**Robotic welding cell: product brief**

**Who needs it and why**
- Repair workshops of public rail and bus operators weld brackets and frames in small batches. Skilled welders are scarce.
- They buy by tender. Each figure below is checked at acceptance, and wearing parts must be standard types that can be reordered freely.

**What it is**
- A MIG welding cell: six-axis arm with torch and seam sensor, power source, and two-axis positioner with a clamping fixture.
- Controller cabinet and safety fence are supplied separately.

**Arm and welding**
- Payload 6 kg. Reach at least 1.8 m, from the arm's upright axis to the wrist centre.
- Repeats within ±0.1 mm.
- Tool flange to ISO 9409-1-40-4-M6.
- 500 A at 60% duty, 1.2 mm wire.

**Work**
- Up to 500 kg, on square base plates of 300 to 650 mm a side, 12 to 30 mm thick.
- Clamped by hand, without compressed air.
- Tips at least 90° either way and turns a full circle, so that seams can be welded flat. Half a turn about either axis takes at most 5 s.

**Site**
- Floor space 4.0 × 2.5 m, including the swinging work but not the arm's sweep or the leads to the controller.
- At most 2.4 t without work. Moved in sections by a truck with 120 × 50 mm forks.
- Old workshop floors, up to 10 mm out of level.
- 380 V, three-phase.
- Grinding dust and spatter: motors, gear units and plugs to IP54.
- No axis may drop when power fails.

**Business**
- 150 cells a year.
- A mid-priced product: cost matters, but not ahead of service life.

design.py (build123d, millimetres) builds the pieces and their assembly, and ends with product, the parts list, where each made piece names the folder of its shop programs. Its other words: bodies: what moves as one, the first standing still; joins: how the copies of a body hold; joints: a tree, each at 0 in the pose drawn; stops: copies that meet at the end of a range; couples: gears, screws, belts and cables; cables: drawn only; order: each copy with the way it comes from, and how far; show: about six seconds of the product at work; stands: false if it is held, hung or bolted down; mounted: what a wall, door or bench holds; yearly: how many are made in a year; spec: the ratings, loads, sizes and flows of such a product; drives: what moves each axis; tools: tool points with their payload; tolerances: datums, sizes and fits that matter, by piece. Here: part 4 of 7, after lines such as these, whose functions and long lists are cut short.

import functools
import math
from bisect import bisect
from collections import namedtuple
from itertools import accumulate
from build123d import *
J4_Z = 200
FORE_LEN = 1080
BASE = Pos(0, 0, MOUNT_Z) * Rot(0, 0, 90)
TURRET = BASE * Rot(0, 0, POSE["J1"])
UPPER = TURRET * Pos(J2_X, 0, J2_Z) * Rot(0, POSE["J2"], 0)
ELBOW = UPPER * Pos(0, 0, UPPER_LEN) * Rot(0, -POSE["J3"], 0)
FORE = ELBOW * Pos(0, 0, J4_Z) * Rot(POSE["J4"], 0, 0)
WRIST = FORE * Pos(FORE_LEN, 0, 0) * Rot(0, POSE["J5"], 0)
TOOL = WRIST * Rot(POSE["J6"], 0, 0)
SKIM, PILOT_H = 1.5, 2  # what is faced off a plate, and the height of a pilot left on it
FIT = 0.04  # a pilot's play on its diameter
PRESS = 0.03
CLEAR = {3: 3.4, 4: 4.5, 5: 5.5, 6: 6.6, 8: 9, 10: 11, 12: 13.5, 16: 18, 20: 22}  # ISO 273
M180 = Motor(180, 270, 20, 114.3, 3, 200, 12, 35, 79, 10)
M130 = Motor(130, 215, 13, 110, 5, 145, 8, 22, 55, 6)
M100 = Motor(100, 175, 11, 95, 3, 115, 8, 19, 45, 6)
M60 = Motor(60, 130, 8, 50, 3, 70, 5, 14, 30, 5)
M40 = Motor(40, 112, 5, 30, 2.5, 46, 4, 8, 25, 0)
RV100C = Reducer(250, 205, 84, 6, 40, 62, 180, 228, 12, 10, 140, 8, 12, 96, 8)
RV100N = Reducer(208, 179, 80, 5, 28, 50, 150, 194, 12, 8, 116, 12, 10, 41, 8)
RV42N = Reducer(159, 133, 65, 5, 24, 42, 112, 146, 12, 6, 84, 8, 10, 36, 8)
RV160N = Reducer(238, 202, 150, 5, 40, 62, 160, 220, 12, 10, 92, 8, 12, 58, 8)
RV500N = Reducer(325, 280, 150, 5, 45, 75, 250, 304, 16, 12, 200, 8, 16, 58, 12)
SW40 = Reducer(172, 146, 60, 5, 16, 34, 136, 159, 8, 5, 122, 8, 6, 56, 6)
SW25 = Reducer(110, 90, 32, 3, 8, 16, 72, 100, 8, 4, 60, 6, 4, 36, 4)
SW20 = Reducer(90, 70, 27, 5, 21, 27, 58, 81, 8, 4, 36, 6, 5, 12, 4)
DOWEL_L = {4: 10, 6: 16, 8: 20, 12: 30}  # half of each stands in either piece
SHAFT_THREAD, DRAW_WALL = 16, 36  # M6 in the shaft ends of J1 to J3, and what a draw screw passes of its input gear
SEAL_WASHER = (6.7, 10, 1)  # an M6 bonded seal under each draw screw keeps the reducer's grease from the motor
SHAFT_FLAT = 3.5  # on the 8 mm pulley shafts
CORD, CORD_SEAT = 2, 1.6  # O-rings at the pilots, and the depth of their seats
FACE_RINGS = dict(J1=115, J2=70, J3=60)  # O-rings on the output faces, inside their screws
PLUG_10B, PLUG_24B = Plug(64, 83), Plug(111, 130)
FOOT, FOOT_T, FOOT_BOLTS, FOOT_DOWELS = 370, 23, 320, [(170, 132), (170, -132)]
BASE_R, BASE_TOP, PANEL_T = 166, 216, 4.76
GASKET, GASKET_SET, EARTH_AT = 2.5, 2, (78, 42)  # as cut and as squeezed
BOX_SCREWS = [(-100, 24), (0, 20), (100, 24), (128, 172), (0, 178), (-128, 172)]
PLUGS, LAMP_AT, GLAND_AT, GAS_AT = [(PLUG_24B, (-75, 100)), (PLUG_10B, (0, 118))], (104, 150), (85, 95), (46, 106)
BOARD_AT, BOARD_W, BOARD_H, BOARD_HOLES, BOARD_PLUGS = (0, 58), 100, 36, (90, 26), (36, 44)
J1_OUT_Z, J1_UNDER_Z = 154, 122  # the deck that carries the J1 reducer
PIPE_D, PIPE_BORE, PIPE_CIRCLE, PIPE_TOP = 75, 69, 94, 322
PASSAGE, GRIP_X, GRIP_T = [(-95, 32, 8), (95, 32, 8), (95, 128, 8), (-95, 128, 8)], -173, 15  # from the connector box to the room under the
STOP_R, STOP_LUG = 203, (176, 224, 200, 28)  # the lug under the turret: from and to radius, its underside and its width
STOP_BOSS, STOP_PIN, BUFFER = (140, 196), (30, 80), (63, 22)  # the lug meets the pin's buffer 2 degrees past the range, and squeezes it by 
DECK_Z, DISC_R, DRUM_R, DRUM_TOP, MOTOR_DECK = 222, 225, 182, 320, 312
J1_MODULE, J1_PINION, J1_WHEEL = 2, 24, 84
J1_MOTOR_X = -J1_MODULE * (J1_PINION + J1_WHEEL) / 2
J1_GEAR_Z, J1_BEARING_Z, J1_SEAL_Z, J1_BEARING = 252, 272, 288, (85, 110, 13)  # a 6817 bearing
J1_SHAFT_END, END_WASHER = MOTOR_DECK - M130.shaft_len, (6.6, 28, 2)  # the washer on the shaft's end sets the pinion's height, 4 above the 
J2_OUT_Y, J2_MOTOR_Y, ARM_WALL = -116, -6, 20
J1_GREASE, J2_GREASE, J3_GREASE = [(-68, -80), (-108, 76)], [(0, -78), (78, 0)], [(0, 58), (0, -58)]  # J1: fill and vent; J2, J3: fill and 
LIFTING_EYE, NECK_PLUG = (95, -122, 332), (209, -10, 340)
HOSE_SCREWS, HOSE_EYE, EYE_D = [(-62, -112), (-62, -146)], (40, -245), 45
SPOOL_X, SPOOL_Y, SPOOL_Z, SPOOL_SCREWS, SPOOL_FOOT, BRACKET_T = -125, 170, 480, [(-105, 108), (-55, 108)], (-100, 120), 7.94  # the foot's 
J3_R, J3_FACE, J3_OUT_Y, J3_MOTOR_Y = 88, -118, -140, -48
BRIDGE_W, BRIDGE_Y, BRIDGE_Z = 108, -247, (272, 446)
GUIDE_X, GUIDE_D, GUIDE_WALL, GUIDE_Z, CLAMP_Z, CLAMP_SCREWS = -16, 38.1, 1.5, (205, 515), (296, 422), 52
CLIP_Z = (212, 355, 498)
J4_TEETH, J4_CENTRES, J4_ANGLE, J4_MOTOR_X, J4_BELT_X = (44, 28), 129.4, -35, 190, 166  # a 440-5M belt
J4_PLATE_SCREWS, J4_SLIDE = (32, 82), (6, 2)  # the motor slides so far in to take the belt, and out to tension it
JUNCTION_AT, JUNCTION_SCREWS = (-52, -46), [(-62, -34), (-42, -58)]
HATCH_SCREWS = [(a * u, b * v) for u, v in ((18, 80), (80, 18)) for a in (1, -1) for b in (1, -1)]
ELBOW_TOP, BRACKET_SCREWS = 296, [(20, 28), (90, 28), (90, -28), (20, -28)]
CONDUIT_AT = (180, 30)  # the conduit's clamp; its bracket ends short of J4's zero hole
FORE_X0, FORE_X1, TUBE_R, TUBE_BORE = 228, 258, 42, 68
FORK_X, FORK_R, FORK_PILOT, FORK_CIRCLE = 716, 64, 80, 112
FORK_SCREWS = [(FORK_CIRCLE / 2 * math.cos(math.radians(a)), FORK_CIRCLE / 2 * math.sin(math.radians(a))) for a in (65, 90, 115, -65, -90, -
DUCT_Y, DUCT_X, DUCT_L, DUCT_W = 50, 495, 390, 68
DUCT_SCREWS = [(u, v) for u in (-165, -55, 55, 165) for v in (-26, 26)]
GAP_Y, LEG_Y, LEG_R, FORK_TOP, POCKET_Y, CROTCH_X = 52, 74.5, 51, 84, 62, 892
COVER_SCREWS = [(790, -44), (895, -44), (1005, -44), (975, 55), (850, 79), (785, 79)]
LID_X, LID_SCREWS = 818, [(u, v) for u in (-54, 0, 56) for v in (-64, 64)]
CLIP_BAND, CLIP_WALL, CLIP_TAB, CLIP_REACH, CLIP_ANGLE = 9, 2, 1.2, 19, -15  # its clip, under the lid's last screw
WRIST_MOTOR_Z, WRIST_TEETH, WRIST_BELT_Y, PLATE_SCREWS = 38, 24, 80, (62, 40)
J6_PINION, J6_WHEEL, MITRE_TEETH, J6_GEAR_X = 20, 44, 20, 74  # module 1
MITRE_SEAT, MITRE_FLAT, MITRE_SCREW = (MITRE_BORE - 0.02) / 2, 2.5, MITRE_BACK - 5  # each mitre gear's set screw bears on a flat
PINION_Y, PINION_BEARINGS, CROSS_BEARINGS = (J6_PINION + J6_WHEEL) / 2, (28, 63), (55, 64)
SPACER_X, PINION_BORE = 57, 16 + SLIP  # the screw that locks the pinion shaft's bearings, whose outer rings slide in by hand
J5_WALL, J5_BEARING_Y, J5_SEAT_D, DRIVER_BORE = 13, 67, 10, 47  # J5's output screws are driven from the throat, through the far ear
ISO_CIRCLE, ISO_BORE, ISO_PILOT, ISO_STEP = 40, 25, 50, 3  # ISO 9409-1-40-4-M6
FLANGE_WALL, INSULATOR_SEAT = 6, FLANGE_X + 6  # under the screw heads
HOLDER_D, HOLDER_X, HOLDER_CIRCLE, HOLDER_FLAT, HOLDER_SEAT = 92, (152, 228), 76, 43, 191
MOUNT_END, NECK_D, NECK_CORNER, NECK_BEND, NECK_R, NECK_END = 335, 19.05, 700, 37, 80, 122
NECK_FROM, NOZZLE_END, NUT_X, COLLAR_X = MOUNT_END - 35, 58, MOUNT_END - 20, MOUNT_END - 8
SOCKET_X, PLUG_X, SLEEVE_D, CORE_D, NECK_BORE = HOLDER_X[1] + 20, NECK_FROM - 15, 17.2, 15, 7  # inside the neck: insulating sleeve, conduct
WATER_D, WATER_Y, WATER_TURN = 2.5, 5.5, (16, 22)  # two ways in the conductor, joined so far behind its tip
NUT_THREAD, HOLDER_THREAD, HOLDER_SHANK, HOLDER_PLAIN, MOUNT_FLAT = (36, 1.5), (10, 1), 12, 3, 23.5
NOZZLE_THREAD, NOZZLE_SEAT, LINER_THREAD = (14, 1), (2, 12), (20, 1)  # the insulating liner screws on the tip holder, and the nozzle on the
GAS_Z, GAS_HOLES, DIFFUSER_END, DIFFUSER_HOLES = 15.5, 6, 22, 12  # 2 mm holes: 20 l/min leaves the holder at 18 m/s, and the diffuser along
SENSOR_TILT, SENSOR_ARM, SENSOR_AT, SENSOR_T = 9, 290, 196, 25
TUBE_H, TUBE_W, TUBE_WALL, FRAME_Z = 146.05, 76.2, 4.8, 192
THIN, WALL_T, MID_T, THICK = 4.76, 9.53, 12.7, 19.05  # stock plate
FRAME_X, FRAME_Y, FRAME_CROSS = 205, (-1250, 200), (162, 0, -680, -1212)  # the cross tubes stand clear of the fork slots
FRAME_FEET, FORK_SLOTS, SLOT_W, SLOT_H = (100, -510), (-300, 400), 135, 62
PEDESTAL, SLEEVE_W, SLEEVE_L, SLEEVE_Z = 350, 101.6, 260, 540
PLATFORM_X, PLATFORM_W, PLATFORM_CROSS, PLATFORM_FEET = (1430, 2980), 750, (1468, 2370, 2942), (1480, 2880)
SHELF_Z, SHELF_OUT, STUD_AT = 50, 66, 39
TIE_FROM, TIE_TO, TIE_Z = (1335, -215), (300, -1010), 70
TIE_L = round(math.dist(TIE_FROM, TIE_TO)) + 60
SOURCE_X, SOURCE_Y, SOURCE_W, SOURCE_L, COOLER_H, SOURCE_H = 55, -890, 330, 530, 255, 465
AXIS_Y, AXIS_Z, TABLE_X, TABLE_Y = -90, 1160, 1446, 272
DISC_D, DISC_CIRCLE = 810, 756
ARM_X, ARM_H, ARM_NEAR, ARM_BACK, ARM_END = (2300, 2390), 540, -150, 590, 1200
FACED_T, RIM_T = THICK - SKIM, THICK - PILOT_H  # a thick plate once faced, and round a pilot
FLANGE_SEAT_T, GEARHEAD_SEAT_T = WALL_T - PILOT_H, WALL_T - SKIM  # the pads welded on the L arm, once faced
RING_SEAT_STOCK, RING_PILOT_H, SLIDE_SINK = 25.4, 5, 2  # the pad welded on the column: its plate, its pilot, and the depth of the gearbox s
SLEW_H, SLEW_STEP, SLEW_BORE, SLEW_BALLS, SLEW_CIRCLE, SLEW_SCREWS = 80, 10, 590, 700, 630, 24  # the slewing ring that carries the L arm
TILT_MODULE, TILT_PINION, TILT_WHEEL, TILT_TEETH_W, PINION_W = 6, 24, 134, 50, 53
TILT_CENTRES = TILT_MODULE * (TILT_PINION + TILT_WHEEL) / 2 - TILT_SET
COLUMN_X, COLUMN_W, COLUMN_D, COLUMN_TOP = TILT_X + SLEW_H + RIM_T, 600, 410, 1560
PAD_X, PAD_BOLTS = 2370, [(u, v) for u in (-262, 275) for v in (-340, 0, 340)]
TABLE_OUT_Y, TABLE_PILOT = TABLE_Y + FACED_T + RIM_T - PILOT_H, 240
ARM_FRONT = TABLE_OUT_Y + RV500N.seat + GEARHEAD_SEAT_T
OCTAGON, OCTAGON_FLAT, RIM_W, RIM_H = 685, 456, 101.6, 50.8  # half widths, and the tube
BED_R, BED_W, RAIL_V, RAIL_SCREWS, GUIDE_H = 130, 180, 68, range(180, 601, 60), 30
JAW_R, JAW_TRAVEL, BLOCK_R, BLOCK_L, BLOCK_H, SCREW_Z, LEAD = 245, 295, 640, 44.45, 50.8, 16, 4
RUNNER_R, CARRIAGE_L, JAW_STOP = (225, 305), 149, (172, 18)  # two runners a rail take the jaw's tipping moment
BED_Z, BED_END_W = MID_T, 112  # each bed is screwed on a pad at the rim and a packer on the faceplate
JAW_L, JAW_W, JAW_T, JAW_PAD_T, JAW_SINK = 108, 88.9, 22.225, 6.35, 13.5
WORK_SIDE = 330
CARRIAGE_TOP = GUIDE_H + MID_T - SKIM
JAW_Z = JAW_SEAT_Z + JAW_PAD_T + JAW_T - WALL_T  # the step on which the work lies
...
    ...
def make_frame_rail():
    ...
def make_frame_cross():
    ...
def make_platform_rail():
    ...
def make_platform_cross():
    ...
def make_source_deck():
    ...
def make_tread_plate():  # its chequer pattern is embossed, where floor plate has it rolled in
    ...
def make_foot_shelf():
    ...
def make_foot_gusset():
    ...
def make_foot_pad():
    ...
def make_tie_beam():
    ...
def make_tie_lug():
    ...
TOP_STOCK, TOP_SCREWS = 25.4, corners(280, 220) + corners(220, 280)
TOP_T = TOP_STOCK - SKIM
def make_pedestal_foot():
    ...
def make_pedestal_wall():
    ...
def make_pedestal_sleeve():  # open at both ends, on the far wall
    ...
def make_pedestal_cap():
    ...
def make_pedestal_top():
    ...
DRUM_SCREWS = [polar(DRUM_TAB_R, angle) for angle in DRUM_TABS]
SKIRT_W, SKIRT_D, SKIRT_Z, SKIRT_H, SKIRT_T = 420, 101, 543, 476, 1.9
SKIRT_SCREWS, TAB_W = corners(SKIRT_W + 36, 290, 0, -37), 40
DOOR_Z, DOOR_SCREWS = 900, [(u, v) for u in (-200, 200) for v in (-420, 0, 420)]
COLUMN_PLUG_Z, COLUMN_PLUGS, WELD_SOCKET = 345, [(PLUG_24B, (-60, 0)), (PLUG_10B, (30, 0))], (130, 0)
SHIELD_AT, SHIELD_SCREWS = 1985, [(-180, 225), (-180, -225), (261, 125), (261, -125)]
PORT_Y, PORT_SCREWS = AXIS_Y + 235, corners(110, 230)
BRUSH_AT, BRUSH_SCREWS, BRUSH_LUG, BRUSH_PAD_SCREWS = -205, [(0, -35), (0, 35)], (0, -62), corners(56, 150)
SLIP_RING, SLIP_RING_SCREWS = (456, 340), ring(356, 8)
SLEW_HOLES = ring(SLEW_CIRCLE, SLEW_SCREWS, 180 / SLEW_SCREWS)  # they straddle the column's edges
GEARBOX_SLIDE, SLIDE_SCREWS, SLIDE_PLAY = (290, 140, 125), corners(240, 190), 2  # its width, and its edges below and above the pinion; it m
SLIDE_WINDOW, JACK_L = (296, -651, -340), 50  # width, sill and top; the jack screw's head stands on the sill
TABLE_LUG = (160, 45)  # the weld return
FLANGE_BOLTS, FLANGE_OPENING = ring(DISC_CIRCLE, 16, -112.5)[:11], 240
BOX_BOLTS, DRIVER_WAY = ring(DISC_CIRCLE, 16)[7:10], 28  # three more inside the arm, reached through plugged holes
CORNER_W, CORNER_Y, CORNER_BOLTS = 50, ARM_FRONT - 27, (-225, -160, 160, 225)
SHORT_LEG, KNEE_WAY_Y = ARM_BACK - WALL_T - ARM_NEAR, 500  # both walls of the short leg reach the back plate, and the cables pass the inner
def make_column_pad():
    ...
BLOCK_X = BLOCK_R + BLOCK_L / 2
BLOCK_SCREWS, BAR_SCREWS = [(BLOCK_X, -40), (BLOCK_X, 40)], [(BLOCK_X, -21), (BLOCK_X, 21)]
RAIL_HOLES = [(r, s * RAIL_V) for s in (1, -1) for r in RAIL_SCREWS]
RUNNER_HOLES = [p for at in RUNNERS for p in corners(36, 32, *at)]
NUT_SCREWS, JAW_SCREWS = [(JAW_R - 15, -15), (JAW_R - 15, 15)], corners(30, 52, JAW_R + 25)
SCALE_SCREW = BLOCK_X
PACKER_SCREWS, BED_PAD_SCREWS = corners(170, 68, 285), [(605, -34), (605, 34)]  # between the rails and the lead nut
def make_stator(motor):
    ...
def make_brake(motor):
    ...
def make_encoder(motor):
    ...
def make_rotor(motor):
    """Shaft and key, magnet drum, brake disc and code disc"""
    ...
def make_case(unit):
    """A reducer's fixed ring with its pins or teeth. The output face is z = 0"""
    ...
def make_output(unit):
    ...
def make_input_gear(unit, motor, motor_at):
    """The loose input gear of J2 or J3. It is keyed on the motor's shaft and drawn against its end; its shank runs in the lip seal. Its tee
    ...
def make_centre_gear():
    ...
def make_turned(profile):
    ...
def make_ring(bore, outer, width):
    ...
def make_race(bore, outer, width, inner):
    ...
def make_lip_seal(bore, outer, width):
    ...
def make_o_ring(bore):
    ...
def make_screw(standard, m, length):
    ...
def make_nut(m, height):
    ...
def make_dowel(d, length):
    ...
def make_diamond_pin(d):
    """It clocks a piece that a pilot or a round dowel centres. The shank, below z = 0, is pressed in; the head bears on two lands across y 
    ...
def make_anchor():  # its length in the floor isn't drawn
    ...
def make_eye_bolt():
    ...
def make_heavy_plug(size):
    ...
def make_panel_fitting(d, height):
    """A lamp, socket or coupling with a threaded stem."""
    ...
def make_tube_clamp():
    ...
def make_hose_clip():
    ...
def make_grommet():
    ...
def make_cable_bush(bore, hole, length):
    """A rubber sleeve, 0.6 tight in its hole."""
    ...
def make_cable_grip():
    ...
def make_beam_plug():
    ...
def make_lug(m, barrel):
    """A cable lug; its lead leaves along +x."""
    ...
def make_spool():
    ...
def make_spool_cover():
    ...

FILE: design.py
def make_earth_brush():
    height = ARM_FRONT - MID_T - (TABLE_OUT_Y + PILOT_H + THIN)
    with BuildPart() as brush:
        add([prism(rounded_box(40, 122, 5, 0, -16), 0, 10), prism(rounded_box(36, 56, 3), 10, height - 12), *[block(-12, 12, v - 11, v + 11, 10, height) for v in (-13, 13)]])
        drilled(face("+z", z=10), BRUSH_SCREWS, CLEAR[6], 10)
        drilled(face("+z", z=10), [BRUSH_LUG], 10, 10)
    return brush.part

def make_collision_mount():
    front, nose, socket = HOLDER_X[1], NUT_THREAD[0] / 2, NECK_D / 2 + 0.02
    with BuildPart() as mount:
        turned([(12.5, front - 25), (24.5, front - 25), (25 - FIT / 2, front - 24.5), (25 - FIT / 2, front), (33, front), (33, front + 30), (31, front + 32), (33, front + 34), (33, MOUNT_END - 42), (27, MOUNT_END - 30), (27, NUT_X - 2),
                (25, NUT_X), (nose, NUT_X), (nose, COLLAR_X), (socket, COLLAR_X), (socket, NECK_FROM), (12.5, NECK_FROM)])
        cut([block(0, 13, -2.02, 2.02, COLLAR_X - 9, COLLAR_X), block(-12, 12, MOUNT_FLAT, 26, front - 19, front - 7)])  # the neck's keyway, and the flat for the holder's screw
    return mount.part


def make_socket_liner():
    """It insulates the neck's socket from the mount."""
    return make_turned([(9.5, SOCKET_X), (12.5, SOCKET_X), (12.5, NECK_FROM), (CORE_D / 2, NECK_FROM), (CORE_D / 2, NECK_FROM - 3), (9.5, NECK_FROM - 3)])


def make_neck_socket():
    """The torch cable ends in it, with its current, gas, wire and water; its O-rings aren't drawn"""
    with BuildPart() as socket:
        turned([(NECK_BORE / 2, SOCKET_X), (9.5, SOCKET_X), (9.5, NECK_FROM - 3), (CORE_D / 2, NECK_FROM - 3), (CORE_D / 2, PLUG_X), (NECK_BORE / 2, PLUG_X)])
        drilled(face("+z", z=PLUG_X), [(-WATER_Y, 0), (WATER_Y, 0)], WATER_D, PLUG_X - SOCKET_X)
    return socket.part


def along_neck(d, start, short, y=0):
    """A round body from x = start to a place short of the neck's tip."""
    run, rise = polar(NECK_END - short, NECK_BEND)
    path = Wire.make_polygon([(start, y, 0), (NECK_CORNER, y, 0), (NECK_CORNER + run, y, rise)], close=False)
    return Solid.sweep(Face(Wire.make_circle(d / 2, face("+x", start, y))), path.fillet_2d(NECK_R, [path.vertices().sort_by(Axis.X)[1]]))


def make_neck_jacket():
    """The neck's outer tube, which is not live; a key clocks it."""
    with BuildPart() as jacket:
        add([along_neck(NECK_D, NECK_FROM, 3), rod(28, COLLAR_X, COLLAR_X + 4, face("+x")), block(COLLAR_X - 8, COLLAR_X, 9, 12.5, -2, 2)])
        cut(along_neck(SLEEVE_D, NECK_FROM - 1, 0))
    return jacket.part


def make_neck_sleeve():
    with BuildPart() as sleeve:
        add(along_neck(SLEEVE_D - 0.1, NECK_FROM, 0))
        cut(along_neck(CORE_D + 0.1, NECK_FROM - 1, -1))
    return sleeve.part


def make_neck_conductor():
    tip, (near, far) = Plane(NECK_TIP), WATER_TURN
    with BuildPart() as conductor:
        add(along_neck(CORE_D, PLUG_X, 0))
        cut([along_neck(NECK_BORE, PLUG_X - 1, -1), rod(HOLDER_THREAD[0], -HOLDER_SHANK - 2, 1, tip), rod(HOLDER_THREAD[0] + 0.4, -HOLDER_PLAIN - 1, 1, tip)])
        cut(spun([(WATER_Y - 1.4, -far), (WATER_Y + 1.4, -far), (WATER_Y + 1.4, -near), (WATER_Y - 1.4, -near)], tip))
        cut([along_neck(WATER_D, PLUG_X - 1, far - 1, y) for y in (-WATER_Y, WATER_Y)])
    return conductor.part


def make_neck_nut():
    r, seat = NUT_THREAD[0] / 2, COLLAR_X + 4
    with BuildPart() as nut:
        turned([(r, NUT_X + 1), (24, NUT_X + 1), (25, NUT_X + 2), (25, MOUNT_END - 2), (23, MOUNT_END), (NECK_D / 2 + 0.2, MOUNT_END), (NECK_D / 2 + 0.2, seat), (r, seat)])
        cut([rod(3, NUT_X, MOUNT_END, at=p) for p in ring(51.4, 24)])
    return nut.part


def make_nozzle():
    """Its shoulder holds the diffuser against the liner."""
    r, top = LINER_THREAD[0] / 2, NOZZLE_SEAT[1]
    return make_turned([(r + 0.2, -20), (12.5, -20), (12.5, 32), (9.5, NOZZLE_END), (8, NOZZLE_END), (8, 30), (8.4, DIFFUSER_END), (9.55, DIFFUSER_END), (9.55, top + 1), (r, top + 1), (r, 0), (r + 0.2, 0)])


def make_nozzle_liner():
    return make_ring(NOZZLE_THREAD[0], LINER_THREAD[0], NOZZLE_SEAT[1])


def make_diffuser():
    """The holder's jets spend themselves in its ring chamber."""
    with BuildPart() as diffuser:
        turned([(8.4, NOZZLE_SEAT[1]), (9.5, NOZZLE_SEAT[1]), (9.5, DIFFUSER_END), (5.55, DIFFUSER_END), (5.55, DIFFUSER_END - 3), (8.4, DIFFUSER_END - 3)])
        drilled(face("+z", z=DIFFUSER_END), ring(14.4, DIFFUSER_HOLES, 15), 2, 3)
    return diffuser.part


def make_contact_tip():
    return make_turned([(0.7, -7), (3, -7), (3, 0), (4, 0), (4, 22), (2.5, 30), (0.7, 30)])


def make_sensor():
    with BuildPart() as sensor:
        add(prism(rounded_box(160, 110, 6, SENSOR_AT + 5), -SENSOR_T - 42, -SENSOR_T))
        add([rod(16, SENSOR_AT - 100, SENSOR_AT - 75, face("+x"), (v, -SENSOR_T - 21)) for v in (-40, 40)])
        cut([rod(5, -SENSOR_T - 12, -SENSOR_T, at=p) for p in SENSOR_SCREWS] + [block(SENSOR_AT + 82, SENSOR_AT + 86, -44, 44, -SENSOR_T - 34, -SENSOR_T - 8)])
    return sensor.part


COOLER_PORTS = [(100, 200), (125, 200)]


def make_source_case(height, louvres):
    """The sheet case of the power source or its cooler; its front is at y = 0."""
    with BuildPart() as case:
        add(prism([(-SOURCE_W / 2, 0), (SOURCE_W / 2, 0), (SOURCE_W / 2, height, 14 * (height > 300)), (-SOURCE_W / 2, height, 14 * (height > 300))], -SOURCE_L, 0, face("-y")))
        for s in (1, -1):
            wall = face("+x", s * SOURCE_W / 2)
            cut([prism(rounded_box(62, 8, 3, u, 30 + 18 * k), -3, 3, wall) for u in (48, 130) for k in range(louvres)])
            heads = [(u, v) for u in (9, SOURCE_L - 14) for v in (30, height / 2, height - 50)] + [(u, 12) for u in (190, 350)] + [(SOURCE_L / 2, height / 2)] * (height > COOLER_H)
            add([rod(11, 0, s * 3, wall, at) for at in heads])
        if height == COOLER_H:
            add([rod(14, -SOURCE_L - 14, -SOURCE_L, face("-y"), at) for at in COOLER_PORTS])
    return case.part


def source_handle(y):
    return prism([(-135, 0), (135, 0), (135, 32, 14), (0, 66, 420), (-135, 32, 14)], -16, 16, face("-y", 0, y, SOURCE_H - 6)) - prism([(-104, 12, 4), (104, 12, 4), (104, 24, 5), (0, 48, 330), (-104, 24, 5)], -20, 20, face("-y", 0, y, SOURCE_H - 6))


SOURCE_PANEL = Plane((0, -48, SOURCE_H - 105), (1, 0, 0), (0, -math.cos(math.radians(12)), math.sin(math.radians(12))))


def make_source_front():
    with BuildPart() as front:
        add(prism([(0, 0), (0, SOURCE_H), (-34, SOURCE_H, 8), (-72, SOURCE_H - 190, 40), (-72, 0)], -SOURCE_W / 2, SOURCE_W / 2, face("+x")))
        add(source_handle(-17))
        cut([prism(rounded_box(280, 160, 6), 0, 30, SOURCE_PANEL)] + [block(u - 34, u + 34, -80, -64, 75 + 15 * k, 84 + 15 * k) for u in (-108, -36, 36, 108) for k in range(12)])
        add([rod(d, 72, 72 + h, face("-y"), at) for d, h, at in ((22, 12, (110, 38)), (40, 22, (-70, 38)), (40, 22, (-125, 38)))])
    return front.part


def make_source_back():
    with BuildPart() as back:
        add([block(-SOURCE_W / 2, SOURCE_W / 2, SOURCE_L, SOURCE_L + 30, 0, SOURCE_H - 4), source_handle(SOURCE_L + 16)])
    return back.part


def make_source_panel():
    with BuildPart() as panel:
        plate(rounded_box(279, 159, 6), 2)
        cut([prism(rounded_box(62, 26, 2, u, 44), 1, 3) for u in (-45, 30)])
        add([rod(30, 2, 20, at=(108, 26)), *[prism(rounded_box(22, 20, 2, u, -46), 2, 3.5) for u in (-10, 24)]])
        add([prism(rounded_box(16, 14, 2, *at), 2, 3) for at in [(u, -46) for u in (-70, -44, 70, 100)] + [(-96, v) for v in (4, 28, 52)]])
    return panel.part


def make_cooler_front():
    with BuildPart() as front:
        add(block(-SOURCE_W / 2, SOURCE_W / 2, -72, 0, 0, COOLER_H))
        cut([block(-45, 65, -80, -40, 110, 235)] + [block(-140, 140, -80, -66, 20 + 14 * k, 28 + 14 * k) for k in range(5)])
        add([rod(14, 72, 84, face("-y"), (112, v)) for v in (120, 205)])
    return front.part


def make_cooler_filler():
    with BuildPart() as filler:
        add([prism([(-25, -40), (-25, -110, 30), (45, -110, 30), (45, -40)], 115, 175), rod(44, 175, 180, at=(10, -78))])
    return filler.part


def make_filler_cap():
    with BuildPart() as cap:
        add(rod(54, 180, 202, at=(10, -78)))
        cut([rod(4, 180, 202, at=(10 + u, v - 78)) for u, v in ring(56, 16)])
    return cap.part


def make_rail():
    with BuildPart() as rail:
        add(block(BED_R + 10, BLOCK_R, -10, 10, 0, 17.5))
        cut([block(BED_R, BLOCK_R, s * 10 - 2, s * 10 + 2, 8, 13) for s in (1, -1)])
        spotfaced(face("+z", z=9), [(r, 0) for r in RAIL_SCREWS], 9.5, 9)
        drilled(face("+z", z=9), [(r, 0) for r in RAIL_SCREWS], 6, 9)
    return rail.part


def make_runner():
    with BuildPart() as runner:
        add(block(-38.5, 38.5, -22, 22, 4.6, GUIDE_H))
        cut([block(-40, 40, -10.05, 10.05, 12.95, 17.55), block(-40, 40, -8.05, 8.05, 8, 13), block(-40, 40, -10.05, 10.05, 0, 8.05)])
        cut([rod(5, GUIDE_H - 9, GUIDE_H, at=p) for p in corners(36, 32)])
    return runner.part


WHEEL_R = BLOCK_R + BLOCK_L + 0.3


def make_lead_screw():
    with BuildPart() as screw:  # its helix isn't drawn
        turned([(0, BED_R + 20), (9.95, BED_R + 20), (9.95, BLOCK_R - 8), (13, BLOCK_R - 8), (13, BLOCK_R - 2), (6.97, BLOCK_R - 2), (6.97, WHEEL_R + 28), (0, WHEEL_R + 28)])
        faced(radial(6, WHEEL_R + 12, 60), (-5, 5, -5, 5))
    return screw.part


def make_lead_nut():
    with BuildPart() as nut:
        add(block(JAW_R - 25, JAW_R + 25, -21, 21, 3, GUIDE_H))
        cut([rod(20, 0, BLOCK_R, face("+x", z=SCREW_Z))] + [rod(6, GUIDE_H - 14, GUIDE_H, at=p) for p in NUT_SCREWS])
    return nut.part


def make_bush():
    return make_turned([(7, -2), (13, -2), (13, 0), (9 + PRESS / 2, 0), (9 + PRESS / 2, BLOCK_L), (7, BLOCK_L)])


def make_handwheel():
    with BuildPart() as wheel:
        turned([(7, 0), (15, 0), (15, 22), (19, 44), (7, 44)])
        with BuildSketch(Plane.XZ) as rim:
            with Locations((72, 60)):
                RectangleRounded(16, 16, 7)
        revolve(rim.sketch, Axis.Z)
        for a in (30, 150, 270):
            add(Solid.make_cylinder(4.5, math.hypot(56, 25), Plane((*polar(14, a), 35), z_dir=(*polar(56, a), 25))))
        add(rod(11, 62, 148, at=(0, -72)))
        cut(rod(6, -9, 1, radial(15, 12, 60)))
    return wheel.part


def make_workpiece():
    with BuildPart() as work:
        plate(rounded_box(WORK_SIDE, WORK_SIDE, 6), MID_T)
        add([block(-66, -54, -50, 160, MID_T, 100), block(-54, 160, -6, 6, MID_T, 130), block(-54, 50, 148, 160, MID_T, 70), block(148, 160, 6, 90, MID_T, 70), block(-160, -146, -70, 20, MID_T, 30)])
        cut([rod(30, 0, MID_T, at=p) for p in ((-110, 80), (100, 100), (90, -100))])
    return work.part


# ---- Where things stand
WORLD = Location()
TABLE = face("-y", TABLE_X, TABLE_Y, AXIS_Z).location
SLIDES = [TABLE * Rot(0, 0, 90 * k) for k in range(4)]
BEDS = [s * Pos(0, 0, BED_Z + FACED_T) for s in SLIDES]
FLIP = Rot(180, 0, 0)
AHEAD = face("+x").location  # a turned piece whose axis runs along x
FEET = ([Pos(s * FRAME_X, y, 0) * Rot(0, 0, 90 - s * 90) for s in (1, -1) for y in FRAME_FEET]
        + [Pos(x, AXIS_Y + s * PLATFORM_W / 2, 0) * Rot(0, 0, s * 90) for s in (-1, 1) for x in PLATFORM_FEET])
TIE = Pos((TIE_FROM[0] + TIE_TO[0]) / 2, (TIE_FROM[1] + TIE_TO[1]) / 2, TIE_Z - RIM_H / 2) * Rot(0, 0, math.degrees(math.atan2(TIE_FROM[1] - TIE_TO[1], TIE_FROM[0] - TIE_TO[0])))
SOURCE = Pos(SOURCE_X, SOURCE_Y - SOURCE_L / 2, FRAME_Z + THIN)
NECK_TIP = Plane(Vector(NECK_CORNER, 0, 0) + Vector(polar(NECK_END, NECK_BEND)[0], 0, polar(NECK_END, NECK_BEND)[1]), (0, 1, 0), (polar(1, NECK_BEND)[0], 0, polar(1, NECK_BEND)[1])).location
BRACKET = TOOL * Pos(HOLDER_X[0] + 2 + SENSOR_HEEL[0], 0, -HOLDER_FLAT) * Rot(0, 180, 0)
SPOOL = TURRET * face("+y", SPOOL_X, SPOOL_Y, SPOOL_Z).location
PANEL = BASE * BOX_FACE.offset(GASKET_SET + PANEL_T).location
BOARD = PANEL * Pos(*BOARD_AT, -12) * FLIP
PAD = Pos((PAD_X + PLATFORM_X[1]) / 2, AXIS_Y, FRAME_Z)
CLAMPS = [UPPER * face("-y", GUIDE_X, BRIDGE_Y, z).location for z in CLAMP_Z] + [ELBOW * Pos(*CONDUIT_AT, ELBOW_TOP + WALL_T) * Rot(0, 0, 90)]
CONDUIT_CLIP = FORE * Pos(LID_X, 0, FORK_TOP) * Pos(*LID_SCREWS[-1], 3.04) * Rot(0, 0, CLIP_ANGLE)
STOP = BASE * Pos(-STOP_R, 0, STOP_BOSS[1])
END_BLOCKS = [b * Pos(BLOCK_X, 0, BLOCK_H / 2) * Rot(0, 0, 90) for b in BEDS]
WHEELS = [b * face("+x", WHEEL_R, 0, SCREW_Z).location * Rot(0, 0, a) for b, a in zip(BEDS, (290, 164, 110, 340))]
MOTORS = dict(J1=TURRET * J1_SEAT.location * FLIP * Rot(0, 0, 90), J2=TURRET * J2_SEAT.location * FLIP * Rot(0, 0, -90), J3=ELBOW * J3_SEAT.location * FLIP * Rot(0, 0, 180), J4=ELBOW * J4_SEAT.offset(THIN).location * FLIP,
              J5=FORE * J5_PLATE.location * Rot(0, 0, -90), J6=FORE * J6_PLATE.location * Rot(0, 0, 90), Tilt=TILT_DRIVE.offset(-RV160N.length).location * Rot(0, 0, -90), Table=TABLE_OUT.offset(-RV500N.length).location)
MOTOR_OF = dict(J1=M130, J2=M130, J3=M100, J4=M60, J5=M40, J6=M40, Tilt=M180, Table=M180)
CASES = dict(J1=TURRET * J1_OUT.location, J2=TURRET * J2_OUT.location, J3=ELBOW * J3_OUT.location, J4=ELBOW * J4_OUT.location, J5=FORE * J5_OUT.location, J6=WRIST * J6_OUT.location, Tilt=TILT_DRIVE.location, Table=TABLE_OUT.location)
OUTPUTS = dict(J1=BASE * J1_OUT.location, J2=UPPER * J2_HUB.location, J3=UPPER * J3_HUB.location, J4=FORE * J4_HUB.location, J5=WRIST * J5_HUB.location, J6=TOOL * J6_OUT.location, Tilt=TILT_DRIVE.location, Table=TABLE_OUT.location)
UNIT_OF = dict(J1=RV100C, J2=RV100N, J3=RV42N, J4=SW40, J5=SW20, J6=SW25, Tilt=RV160N, Table=RV500N)
DRAW_SEATS = [MOTORS[a] * Pos(0, 0, MOTOR_OF[a].shaft_len + DRAW_WALL) for a in ("J2", "J3")]
J1_PINION_AT = TURRET * Pos(J1_MOTOR_X, 0, J1_GEAR_Z) * Rot(0, 0, -90)
J4_PULLEY_AT, J4_WHEEL_AT = MOTORS["J4"] * Pos(0, 0, J4_MOTOR_X + THIN - J4_BELT_X), ELBOW * face("+x", J4_BELT_X, 0, J4_Z).location
CROSS, J5_INPUT, PINION = FORE * face("+y", FORE_LEN).location, FORE * face("-y", FORE_LEN).location, WRIST * face("+x", 0, PINION_Y).location
MITRES = [WRIST * face("+y", 0, PINION_Y).location * Rot(0, 0, 180 / MITRE_TEETH), PINION]
WRIST_PULLEYS = [MOTORS["J5"] * Pos(0, 0, WRIST_BELT_Y - POCKET_Y), J5_INPUT * Pos(0, 0, WRIST_BELT_Y) * FLIP, MOTORS["J6"] * Pos(0, 0, WRIST_BELT_Y - POCKET_Y), MITRES[0] * Pos(0, 0, WRIST_BELT_Y - PINION_Y) * FLIP]
SLEW, COLUMN_FACE = TILT_OUT.location, face("-x", COLUMN_X, AXIS_Y, AXIS_Z).location
TILT_SLIDE, SKIRT = face("+x", COLUMN_X - SLIDE_SINK, AXIS_Y, AXIS_Z - TILT_CENTRES).location, face("-x", COLUMN_X, AXIS_Y, SKIRT_Z).location
JAW_HEADS = [s * Pos(*p, JAW_Z + WALL_T - JAW_SINK) for s in SLIDES for p in JAW_SCREWS]
COLUMN_BACK, DOOR = (face("+x", COLUMN_X + COLUMN_D, AXIS_Y, z).location for z in (COLUMN_PLUG_Z, DOOR_Z))
PLUG_PLACES = [(size, wall * Pos(*at)) for wall, plugs in ((PANEL, PLUGS), (COLUMN_BACK, COLUMN_PLUGS)) for size, at in plugs]
BRUSH = face("-y", TABLE_X + BRUSH_AT, ARM_FRONT - MID_T, AXIS_Z).location
KNEE_WAY = face("-x", ARM_X[0] + WALL_T, KNEE_WAY_Y, AXIS_Z).location
TURNTABLE = TABLE_OUT.offset(-PILOT_H).location
WELD_LUGS = [BRUSH * Pos(*BRUSH_LUG, 10) * Rot(0, 0, -90), TABLE * Pos(*polar(*TABLE_LUG)) * Rot(0, 0, TABLE_LUG[1] + 180)]
EARTH_LUG = PANEL * Pos(*EARTH_AT, -PANEL_T) * FLIP * Rot(0, 0, -90)
RIBS = [Plane((ARM_X[1], y, AXIS_Z + z), (-1, 0, 0), way).location * Pos(0, 0, -MID_T / 2) for y, z, way in
        [(AXIS_Y + d, s * ARM_H / 2, (0, s, 0)) for s in (-1, 1) for d in (-50, 75)] + [(ARM_NEAR, s * 130, (0, 0, 1)) for s in (1, -1)]]


def along(place, z):
    return place * Pos(0, 0, z)


def spots(place, points, z=0):
    return [place * Pos(u, v, z) for u, v in points]


def case_screws(axis):
    return spots(CASES[axis], case_holes(UNIT_OF[axis]), -UNIT_OF[axis].flange_at)


def output_screws(axis, wall):
    return spots(OUTPUTS[axis], out_holes(UNIT_OF[axis]), wall)


def output_dowel(axis):
    """The shank stands in the output at J6 and in the positioner, elsewhere in the link."""
    place = OUTPUTS[axis] * Pos(*out_pin(UNIT_OF[axis])[0])
    return place if axis in ("J6", "Tilt", "Table") else place * FLIP


def motor_screws(*axes):
    return [p for a in axes for p in spots(MOTORS[a] * FLIP, motor_holes(MOTOR_OF[a]), MOTOR_OF[a].flange)]


def set_screw(place, shaft_r, length, z, angle=0):
    return place * radial(shaft_r + length, z, angle).location


def belt_place(side, x):
    return FORE * cheek(side, WRIST_BELT_Y, FORE_LEN).location * Rot(0, 0, math.degrees(math.atan2(-side * WRIST_MOTOR_Z, x - FORE_LEN)))


CAP, BUTTON, BOLT, GRUB, STUD = "ISO4762", "ISO7380", "ISO4017", "ISO4026", "ROD"
SCREWS = {  # standard, thread, length, places
    "Levelling stud": (STUD, 20, 100, [f * Pos(STUD_AT, 0, 100.5) for f in FEET]),
    "Pedestal top screw": (CAP, 12, 25, spots(BASE, TOP_SCREWS, -13)),
    "Base bolt": (CAP, 16, 40, spots(BASE, corners(FOOT_BOLTS, FOOT_BOLTS), FOOT_T)),
    "Connector plate screw": (BUTTON, 5, 16, spots(PANEL, BOX_SCREWS)),
    "Plug screw": (CAP, 4, 8, [s for size, place in PLUG_PLACES for s in spots(place, corners(32, size.screws), 4)]),
    "Earth screw": (CAP, 5, 6, [along(EARTH_LUG, 1.6)]),
    "Board screw": (CAP, 3, 6, spots(BOARD, corners(*BOARD_HOLES), 1.6)),
    "Drain plug": (GRUB, 16, 16, [BASE * DRAIN.offset(-2).location]),
    "Neck plug": (GRUB, 8, 8, [TURRET * face("+x", *NECK_PLUG).offset(-2).location]),
    "Cable tube screw": (CAP, 5, 16, spots(BASE * face("-z", z=J1_UNDER_Z).location, ring(PIPE_CIRCLE, 4, 45), 6)),
    "J1 case screw": (CAP, 10, 40, case_screws("J1")),
    "J1 output screw": (CAP, 12, 50, output_screws("J1", J1_OUT_Z - J1_UNDER_Z)),
    "J1 pinion screw": (GRUB, 5, 6, [set_screw(J1_PINION_AT, M130.shaft / 2 + 2.5, 6, 30)]),
    "J1 shaft screw": (BUTTON, 6, 16, [along(MOTORS["J1"], M130.shaft_len + END_WASHER[2])]),
    "Draw screw": (CAP, 6, 50, [along(p, SEAL_WASHER[2]) for p in DRAW_SEATS]),
    "Main motor screw": (CAP, 8, 25, motor_screws("J1", "J2", "J3")),
    "Turret bracket screw": (CAP, 8, 20, spots(TURRET, HOSE_SCREWS + SPOOL_SCREWS, MOTOR_DECK + BRACKET_T)),
    "Spool screw": (CAP, 8, 20, spots(SPOOL * FLIP, [(-22, 0), (22, 0)], BRACKET_T)),
    "J2 case screw": (CAP, 8, 35, case_screws("J2")),
    "Upper arm screw": (CAP, 10, 40, output_screws("J2", ARM_WALL + THIN) + output_screws("J3", ARM_WALL + THIN)),
    "Clamp screw": (CAP, 5, 55, [s for c in CLAMPS for s in spots(c, [(-CLAMP_SCREWS / 2, 0), (CLAMP_SCREWS / 2, 0)], 46)]),
    "J3 case screw": (CAP, 6, 30, case_screws("J3")),
    "Elbow cover screw": (CAP, 5, 30, spots(ELBOW * HATCH.location, HATCH_SCREWS, 22)),

    "Junction screw": (CAP, 4, 10, spots(ELBOW * HATCH.location, JUNCTION_SCREWS, 4)),
    "Grease plug": (GRUB, 6, 8, spots(TURRET, J1_GREASE, MOTOR_DECK) + spots(TURRET * J2_SEAT.location, J2_GREASE) + spots(ELBOW * J3_SEAT.location, J3_GREASE) + [WRIST * plane.offset(-2).location for plane, _ in WRIST_GREASE]),
    "Brush screw": (CAP, 6, 20, spots(BRUSH, BRUSH_SCREWS, 10)),
    "Brush pad screw": (CAP, 6, 25, spots(BRUSH, BRUSH_PAD_SCREWS, 1.6)),
    "Slip ring screw": (BUTTON, 6, 12, spots(TURNTABLE * FLIP, SLIP_RING_SCREWS, THIN)),
    "Feeder screw": (CAP, 6, 20, spots(ELBOW, BRACKET_SCREWS + FEEDER_SCREWS, ELBOW_TOP + WALL_T)),
    "J4 case screw": (CAP, 5, 30, case_screws("J4")),
    "J4 motor screw": (CAP, 5, 12, motor_screws("J4")),
    "J4 plate screw": (CAP, 5, 14, spots(ELBOW * J4_SEAT.location, corners(*J4_PLATE_SCREWS), THIN)),
    "J4 pulley screw": (GRUB, 4, 8, [set_screw(J4_PULLEY_AT, M60.shaft / 2, 8, -13, 90)]),
    "J4 hub screw": (GRUB, 5, 8, [set_screw(J4_WHEEL_AT, (SW40.bore - 1) / 2, 8, -10, a) for a in (0, 90)]),
    "J4 output screw": (CAP, 6, 25, output_screws("J4", FORE_X1 - J4_HUB.origin.X)),
    "Flat cover screw": (BUTTON, 4, 8, [s for side in (1, -1) for s in spots(FORE * cheek(side, DUCT_Y, DUCT_X).location, DUCT_SCREWS, 3.04)] + spots(FORE * Pos(LID_X, 0, FORK_TOP), LID_SCREWS[:-1], 3.04)),
    "Conduit clip screw": (BUTTON, 4, 10, [along(CONDUIT_CLIP, CLIP_TAB)]),
    "Fork screw": (CAP, 6, 25, spots(FORE * face("-x", FORK_X - 16).location, FORK_SCREWS)),
    "Wrist motor screw": (CAP, 4, 10, motor_screws("J5", "J6")),
    "Motor plate screw": (CAP, 4, 12, [s for p in (J5_PLATE, J6_PLATE) for s in spots(FORE * p.location, corners(*PLATE_SCREWS), THIN)]),
    "Leg screw": (CAP, 4, 12, spots(CROSS, case_holes(SW20), POCKET_Y + 6)),
    "J5 case screw": (CAP, 4, 16, spots(CASES["J5"] * FLIP, case_holes(SW20), SW20.seat + 2)),
    "J5 output screw": (CAP, 5, 20, output_screws("J5", J5_WALL)),
    "Wrist pulley screw": (GRUB, 4, 10, [set_screw(p, r, 10, 0, a) for p in WRIST_PULLEYS for r, a in ((SHAFT_FLAT, 0), (M40.shaft / 2, 90))]),
    "Mitre gear screw": (GRUB, 3, 4, [set_screw(p, MITRE_FLAT, 4, MITRE_SCREW) for p in MITRES]),
    "Spacer screw": (GRUB, 4, 10, [set_screw(PINION, 7.95, 10, SPACER_X)]),
    "Fork cover screw": (CAP, 4, 16, [s for side in (1, -1) for s in spots(FORE * cheek(side, LEG_Y + 10).location, flipped(COVER_SCREWS, side))]),
    "J6 case screw": (CAP, 4, 16, case_screws("J6")),
    "Tool flange screw": (CAP, 4, 14, output_screws("J6", FLANGE_WALL)),
    "Insulator screw": (CAP, 6, 16, spots(TOOL * AHEAD, ring(ISO_CIRCLE, 4, 45), INSULATOR_SEAT + 1.6)),
    "Holder screw": (CAP, 5, 50, spots(TOOL * AHEAD, ring(HOLDER_CIRCLE, 4, 45), HOLDER_SEAT)),
    "Mount screw": (GRUB, 8, 20, [set_screw(TOOL * AHEAD, MOUNT_FLAT, 20, HOLDER_X[1] - 13, 90)]),
    "Sensor bracket screw": (CAP, 6, 25, spots(BRACKET, SENSOR_FEET, SENSOR_FOOT)),
    "Sensor screw": (CAP, 5, 35, spots(BRACKET * SENSOR_FACE.location, SENSOR_SCREWS)),
    "Column bolt": (BOLT, 16, 35, spots(PAD, PAD_BOLTS, 2 * THICK)),
    "Drum screw": (BUTTON, 6, 16, spots(COLUMN_FACE, DRUM_SCREWS, THIN)),
    "Slide screw": (CAP, 16, 40, spots(TILT_SLIDE, SLIDE_SCREWS, THICK + 3)),
    "Jack screw": (BOLT, 10, JACK_L, [face("-z", COLUMN_X - SLIDE_SINK + THICK / 2, AXIS_Y, AXIS_Z + SLIDE_WINDOW[1] + 6.25).location]),
    "Tilt gearbox screw": (CAP, 10, 35, spots(CASES["Tilt"], case_holes(RV160N), FACED_T - RV160N.flange_at)),
    "Tilt pinion screw": (CAP, 12, 60, output_screws("Tilt", PINION_W - 13)),
    "Inner race screw": (CAP, 12, 70, spots(SLEW, SLEW_HOLES, -SLEW_STEP - 13)),
    "Arm flange screw": (CAP, 16, 50, spots(SLEW, FLANGE_BOLTS, FLANGE_SEAT_T + THICK)),
    "Arm box screw": (CAP, 16, 60, spots(SLEW, BOX_BOLTS, FLANGE_SEAT_T + THICK + WALL_T)),
    "Corner screw": (CAP, 12, 30, [face("-x", ARM_X[0] - THICK, CORNER_Y, AXIS_Z + v).location for v in CORNER_BOLTS]),
    "Gearhead screw": (CAP, 12, 55, case_screws("Table")),
    "Positioner motor screw": (CAP, 12, 35, motor_screws("Tilt", "Table")),
    "Turntable screw": (CAP, 16, 45, output_screws("Table", RIM_T)),
    "Disc screw": (CAP, 16, 35, spots(TABLE, ring(DISC_CIRCLE, 8, 22.5))),
    "Red cover screw": (BUTTON, 6, 10, spots(SKIRT, SKIRT_SCREWS, SKIRT_T) + spots(DOOR, DOOR_SCREWS, 1.9)
                        + spots(face("-y", SHIELD_AT, ARM_FRONT, AXIS_Z).location, SHIELD_SCREWS, 1.9) + spots(face("-x", ARM_X[0], PORT_Y, AXIS_Z).location, PORT_SCREWS, 1.9)),
    "Packer screw": (CAP, 10, 45, [s for b in BEDS for s in spots(b, PACKER_SCREWS, SKIM)]),
    "Bed pad screw": (CAP, 10, 30, [s for b in BEDS for s in spots(b, BED_PAD_SCREWS, SKIM)]),
    "Rail screw": (CAP, 5, 20, [s for b in BEDS for s in spots(b, RAIL_HOLES, 9)]),
    "Runner screw": (CAP, 5, 16, [s for b in BEDS for s in spots(b, RUNNER_HOLES, CARRIAGE_TOP)]),
    "Lead nut screw": (CAP, 6, 20, [s for b in BEDS for s in spots(b, NUT_SCREWS, CARRIAGE_TOP)]),
    "Jaw stop screw": (CAP, 8, 12, [b * Pos(*JAW_STOP, SKIM) for b in BEDS]),
    "Lug screw": (CAP, 10, 12, [along(p, 4) for p in WELD_LUGS]),
    "End block screw": (CAP, 10, 55, [s for b in BEDS for s in spots(b, BLOCK_SCREWS, BLOCK_H - 11)]),
    "Guard screw": (CAP, 5, 12, [s for b in BEDS for s in spots(b, BAR_SCREWS, BLOCK_H + THIN)]),
    "Scale screw": (BUTTON, 4, 5, [b * Pos(SCALE_SCREW, 0, BLOCK_H + THIN + 0.91) for b in BEDS]),
    "Jaw screw": (CAP, 8, 30, [along(p, 3.6) for p in JAW_HEADS]),
    "Strap screw": (BOLT, 12, 70, [s * Pos(STRAP_SCREW, 0, JAW_Z + MID_T + THICK) for s in SLIDES]),
    "Heel screw": (BOLT, 10, 45, [s * Pos(STRAP_HEEL, 0, JAW_Z + WALL_T + 45) for s in SLIDES]),
    "Handwheel screw": (GRUB, 6, 8, [set_screw(w, 6, 8, 12, 60) for w in WHEELS]),
}


def screws(name):
    return [place * make_screw(*SCREWS[name][:3]) for place in SCREWS[name][3]]


def each(piece, places):
    return [place * piece for place in places]


def at_motors(make, *axes):
    return each(make(MOTOR_OF[axes[0]]), [MOTORS[a] for a in axes])


if __name__ == "__main__":
    assembly = Compound(children=[
        *each(make_frame_rail(), [Pos(s * (FRAME_X - TUBE_W / 2), sum(FRAME_Y) / 2, FRAME_Z - TUBE_H / 2) * Rot(0, 0, 90) for s in (1, -1)]),  # Frame rail
        *each(make_frame_cross(), [Pos(0, y, FRAME_Z - TUBE_H / 2) for y in FRAME_CROSS]),  # Frame cross
        Pos(0, SOURCE_Y, FRAME_Z) * make_source_deck(),  # Source deck-1
        *each(make_platform_rail(), [Pos(sum(PLATFORM_X) / 2, AXIS_Y + s * (PLATFORM_W - TUBE_W) / 2, FRAME_Z - TUBE_H / 2) for s in (-1, 1)]),  # Platform rail
        *each(make_platform_cross(), [Pos(x, AXIS_Y, FRAME_Z - TUBE_H / 2) * Rot(0, 0, 90) for x in PLATFORM_CROSS]),  # Platform cross
        Pos((PLATFORM_X[0] + PAD_X) / 2, AXIS_Y, FRAME_Z) * make_tread_plate(),  # Tread plate-1
        PAD * make_column_pad(),  # Column pad-1
        *each(make_foot_shelf(), [along(f, SHELF_Z) for f in FEET]),  # Foot shelf
        *each(make_foot_gusset(), [f * face("-y", 0, v, SHELF_Z).location for f in FEET for v in (-32, 32 + WALL_T)]),  # Foot gusset
        *each(make_foot_pad(), [f * Pos(STUD_AT, 0, 0) for f in FEET]),  # Foot pad
        *each(make_nut(20, 18), [f * Pos(STUD_AT, 0, z) for z in (SHELF_Z - 18, SHELF_Z + MID_T) for f in FEET]),  # Lock nut
        *each(make_anchor(), [f * Pos(STUD_AT, v, 0) for f in FEET for v in (-70, 70)]),  # Floor anchor
        *each(make_tie_lug(), [Pos(FRAME_X, TIE_TO[1], TIE_Z), Pos(PLATFORM_CROSS[0] - TUBE_W / 2, TIE_FROM[1], TIE_Z) * Rot(0, 0, 180)]),  # Tie lug
        TIE * make_tie_beam(),  # Tie beam-1
        *each(make_beam_plug(), [TIE * face("+x", x).location for x in (-TIE_L / 2, TIE_L / 2 - 15)]),  # Beam plug
        Pos(0, 0, FRAME_Z) * make_pedestal_foot(),  # Pedestal foot-1
        *each(make_pedestal_wall(), [Rot(0, 0, 90 * k) * face("-y", 0, WALL_T - PEDESTAL / 2, FRAME_Z + MID_T).location for k in range(4)]),  # Pedestal wall
        Pos((PEDESTAL - SLEEVE_W) / 2, (PEDESTAL + SLEEVE_W) / 2, SLEEVE_Z) * Rot(0, -90, 0) * make_pedestal_sleeve(),  # Pedestal sleeve-1
        along(BASE, -TOP_T - MID_T) * make_pedestal_cap(),  # Pedestal cap-1
        along(BASE, -TOP_T) * make_pedestal_top(),  # Pedestal top-1
        SOURCE * make_source_case(COOLER_H, 9),  # Cooler case-1
        SOURCE * make_cooler_front(),  # Cooler front-1
        SOURCE * make_cooler_filler(),  # Cooler filler-1
        SOURCE * make_filler_cap(),  # Filler cap-1
        along(SOURCE, COOLER_H) * make_source_case(SOURCE_H, 16),  # Power source case-1
        along(SOURCE, COOLER_H) * make_source_front(),  # Power source front-1
        along(SOURCE, COOLER_H) * make_source_back(),  # Power source back-1
        along(SOURCE, COOLER_H) * SOURCE_PANEL.location * make_source_panel(),  # Power source panel-1

        BASE * make_base(),  # Base-1
        BASE * Pos(*FOOT_DOWELS[0], -DOWEL_L[12] / 2) * make_dowel(12, DOWEL_L[12]),  # Base dowel-1
        BASE * Pos(*FOOT_DOWELS[1]) * Rot(0, 0, 90) * make_diamond_pin(12),  # Base diamond pin-1
        BASE * BOX_FACE.offset((GASKET_SET - GASKET) / 2).location * make_connector_gasket(),  # Connector gasket-1
        along(PANEL, -PANEL_T) * make_connector_plate(),  # Connector plate-1
        *each(make_heavy_plug(PLUG_24B), [place for size, place in PLUG_PLACES if size is PLUG_24B]),  # Power plug
        *each(make_heavy_plug(PLUG_10B), [place for size, place in PLUG_PLACES if size is PLUG_10B]),  # Encoder plug
        PANEL * Pos(*LAMP_AT) * make_panel_fitting(12, 9),  # Pilot lamp-1
        PANEL * Pos(*GLAND_AT) * make_panel_fitting(16, 40),  # Signal socket-1
        PANEL * Pos(*GAS_AT) * make_panel_fitting(12, 30),  # Gas coupling-1
        *each(make_nut(12, 6), spots(PANEL, [LAMP_AT, GAS_AT], -PANEL_T - 6)),  # Small back nut
        PANEL * Pos(*GLAND_AT, -PANEL_T - 8) * make_nut(16, 8),  # Large back nut-1
        *each(make_ring(3, 4.2, 12), spots(PANEL * Pos(*BOARD_AT) * FLIP, corners(*BOARD_HOLES))),  # Board standoff
        BOARD * make_backup_board(),  # Backup board-1
        EARTH_LUG * make_lug(5, 6),  # Earth lug-1
        along(EARTH_LUG, 1) * make_ring(5.3, 10, 0.6),  # Earth washer-1
        along(STOP, BUFFER[1] + 1 - STOP_PIN[1]) * make_dowel(STOP_PIN[0] + 0.01, STOP_PIN[1]),  # Stop pin-1
        STOP * make_ring(STOP_PIN[0] - 0.4, *BUFFER),  # Stop buffer-1
        along(BASE, J1_UNDER_Z) * make_cable_tube(),  # Cable tube-1
        TURRET * make_turret(),  # Turret-1
        CASES["J1"] * make_case(RV100C),  # J1 reducer case-1
        OUTPUTS["J1"] * make_output(RV100C),  # J1 reducer output-1
        CASES["J1"] * Rot(0, 0, 180 / J1_WHEEL) * make_centre_gear(),  # J1 centre gear-1
        along(TURRET, J1_BEARING_Z) * make_race(*J1_BEARING, True),  # Centre gear bearing inner-1
        along(TURRET, J1_BEARING_Z) * make_race(*J1_BEARING, False),  # Centre gear bearing outer-1
        *each(make_diamond_pin(8), [output_dowel(a) for a in ("J1", "J2", "J3", "Tilt")]),  # Reducer dowel
        along(CASES["J1"], -RV100C.seat - CORD_SEAT / 2) * make_o_ring(RV100C.pilot),  # J1 O-ring-1
        along(OUTPUTS["J1"], CORD_SEAT / 2) * make_o_ring(FACE_RINGS["J1"]),  # J1 face O-ring-1
        along(BASE, J1_UNDER_Z + CORD_SEAT / 2) * make_o_ring(PIPE_D),  # Cable tube O-ring-1
        along(MOTORS["J1"], CORD_SEAT / 2) * make_o_ring(M130.pilot),  # J1 motor O-ring-1
        BASE * face("+x", GRIP_X).location * make_cable_grip(),  # Cable grip-1
        along(TURRET, J1_SEAL_Z + 10) * FLIP * make_lip_seal(PIPE_D, 95, 10),  # J1 lip seal-1
        J1_PINION_AT * make_j1_pinion(),  # J1 pinion-1
        along(MOTORS["J1"], M130.shaft_len) * make_ring(*END_WASHER),  # J1 end washer-1
        TURRET * EYE_SEAT.location * make_eye_bolt(),  # Eye bolt-1
        *at_motors(make_stator, "J1", "J2"),  # Servo 130 stator
        *at_motors(make_rotor, "J1", "J2"),  # Servo 130 rotor
        *at_motors(make_brake, "J1", "J2"),  # Servo 130 brake
        *at_motors(make_encoder, "J1", "J2"),  # Servo 130 encoder
        along(TURRET, MOTOR_DECK) * make_hose_bracket(),  # Hose bracket-1
        TURRET * Pos(*HOSE_EYE, MOTOR_DECK) * make_grommet(),  # Hose grommet-1

        TURRET * Pos(SPOOL_FOOT[0], SPOOL_Y - 85, MOTOR_DECK) * Rot(0, 0, 90) * make_spool_bracket(),  # Spool bracket-1
        SPOOL * make_spool(),  # Wire spool-1
        SPOOL * make_spool_cover(),  # Spool cover-1
        CASES["J2"] * make_case(RV100N),  # J2 reducer case-1
        OUTPUTS["J2"] * make_output(RV100N),  # J2 reducer output-1
        along(MOTORS["J2"], J2_MOTOR_Y - J2_OUT_Y) * make_input_gear(RV100N, M130, J2_MOTOR_Y - J2_OUT_Y),  # J2 input gear-1
        along(CASES["J2"], -RV100N.seat - CORD_SEAT / 2) * make_o_ring(RV100N.pilot),  # J2 O-ring-1
        along(OUTPUTS["J2"], CORD_SEAT / 2) * make_o_ring(FACE_RINGS["J2"]),  # J2 face O-ring-1
        along(MOTORS["J2"], 6) * make_lip_seal(40, 55, 8),  # J2 lip seal-1
        UPPER * make_upper_arm(),  # Upper arm-1
        along(OUTPUTS["J2"], ARM_WALL) * make_j2_clamp_ring(),  # J2 clamp ring-1
        along(OUTPUTS["J3"], ARM_WALL) * make_j3_clamp_ring(),  # J3 clamp ring-1
        *each(make_tube_clamp(), CLAMPS),  # Tube clamp
        UPPER * Pos(GUIDE_X, BRIDGE_Y - 23, GUIDE_Z[0]) * make_guide_tube(),  # Guide tube-1
        *each(make_hose_clip(), [UPPER * Pos(GUIDE_X, BRIDGE_Y - 23, z) * Rot(0, 0, -45) for z in CLIP_Z]),  # Hose clip
        *each(make_cable_bush(32.5, GUIDE_D - 2 * GUIDE_WALL, 14), [UPPER * Pos(GUIDE_X, BRIDGE_Y - 23, z) for z in (GUIDE_Z[0] - 2, GUIDE_Z[1] - 12)]),  # Guide bush
        ELBOW * make_elbow(),  # Elbow housing-1
        CASES["J3"] * make_case(RV42N),  # J3 reducer case-1
        OUTPUTS["J3"] * make_output(RV42N),  # J3 reducer output-1
        along(MOTORS["J3"], J3_MOTOR_Y - J3_OUT_Y) * make_input_gear(RV42N, M100, J3_MOTOR_Y - J3_OUT_Y),  # J3 input gear-1
        *each(make_ring(*SEAL_WASHER), DRAW_SEATS),  # Seal washer
        along(CASES["J3"], -RV42N.seat - CORD_SEAT / 2) * make_o_ring(RV42N.pilot),  # J3 O-ring-1
        along(OUTPUTS["J3"], CORD_SEAT / 2) * make_o_ring(FACE_RINGS["J3"]),  # J3 face O-ring-1
        along(MOTORS["J3"], 4) * make_lip_seal(35, 50, 8),  # J3 lip seal-1
        *at_motors(make_stator, "J3"),  # Servo 100 stator
        *at_motors(make_rotor, "J3"),  # Servo 100 rotor
        *at_motors(make_brake, "J3"),  # Servo 100 brake
        *at_motors(make_encoder, "J3"),  # Servo 100 encoder
        ELBOW * HATCH.location * make_elbow_cover(),  # Elbow cover-1
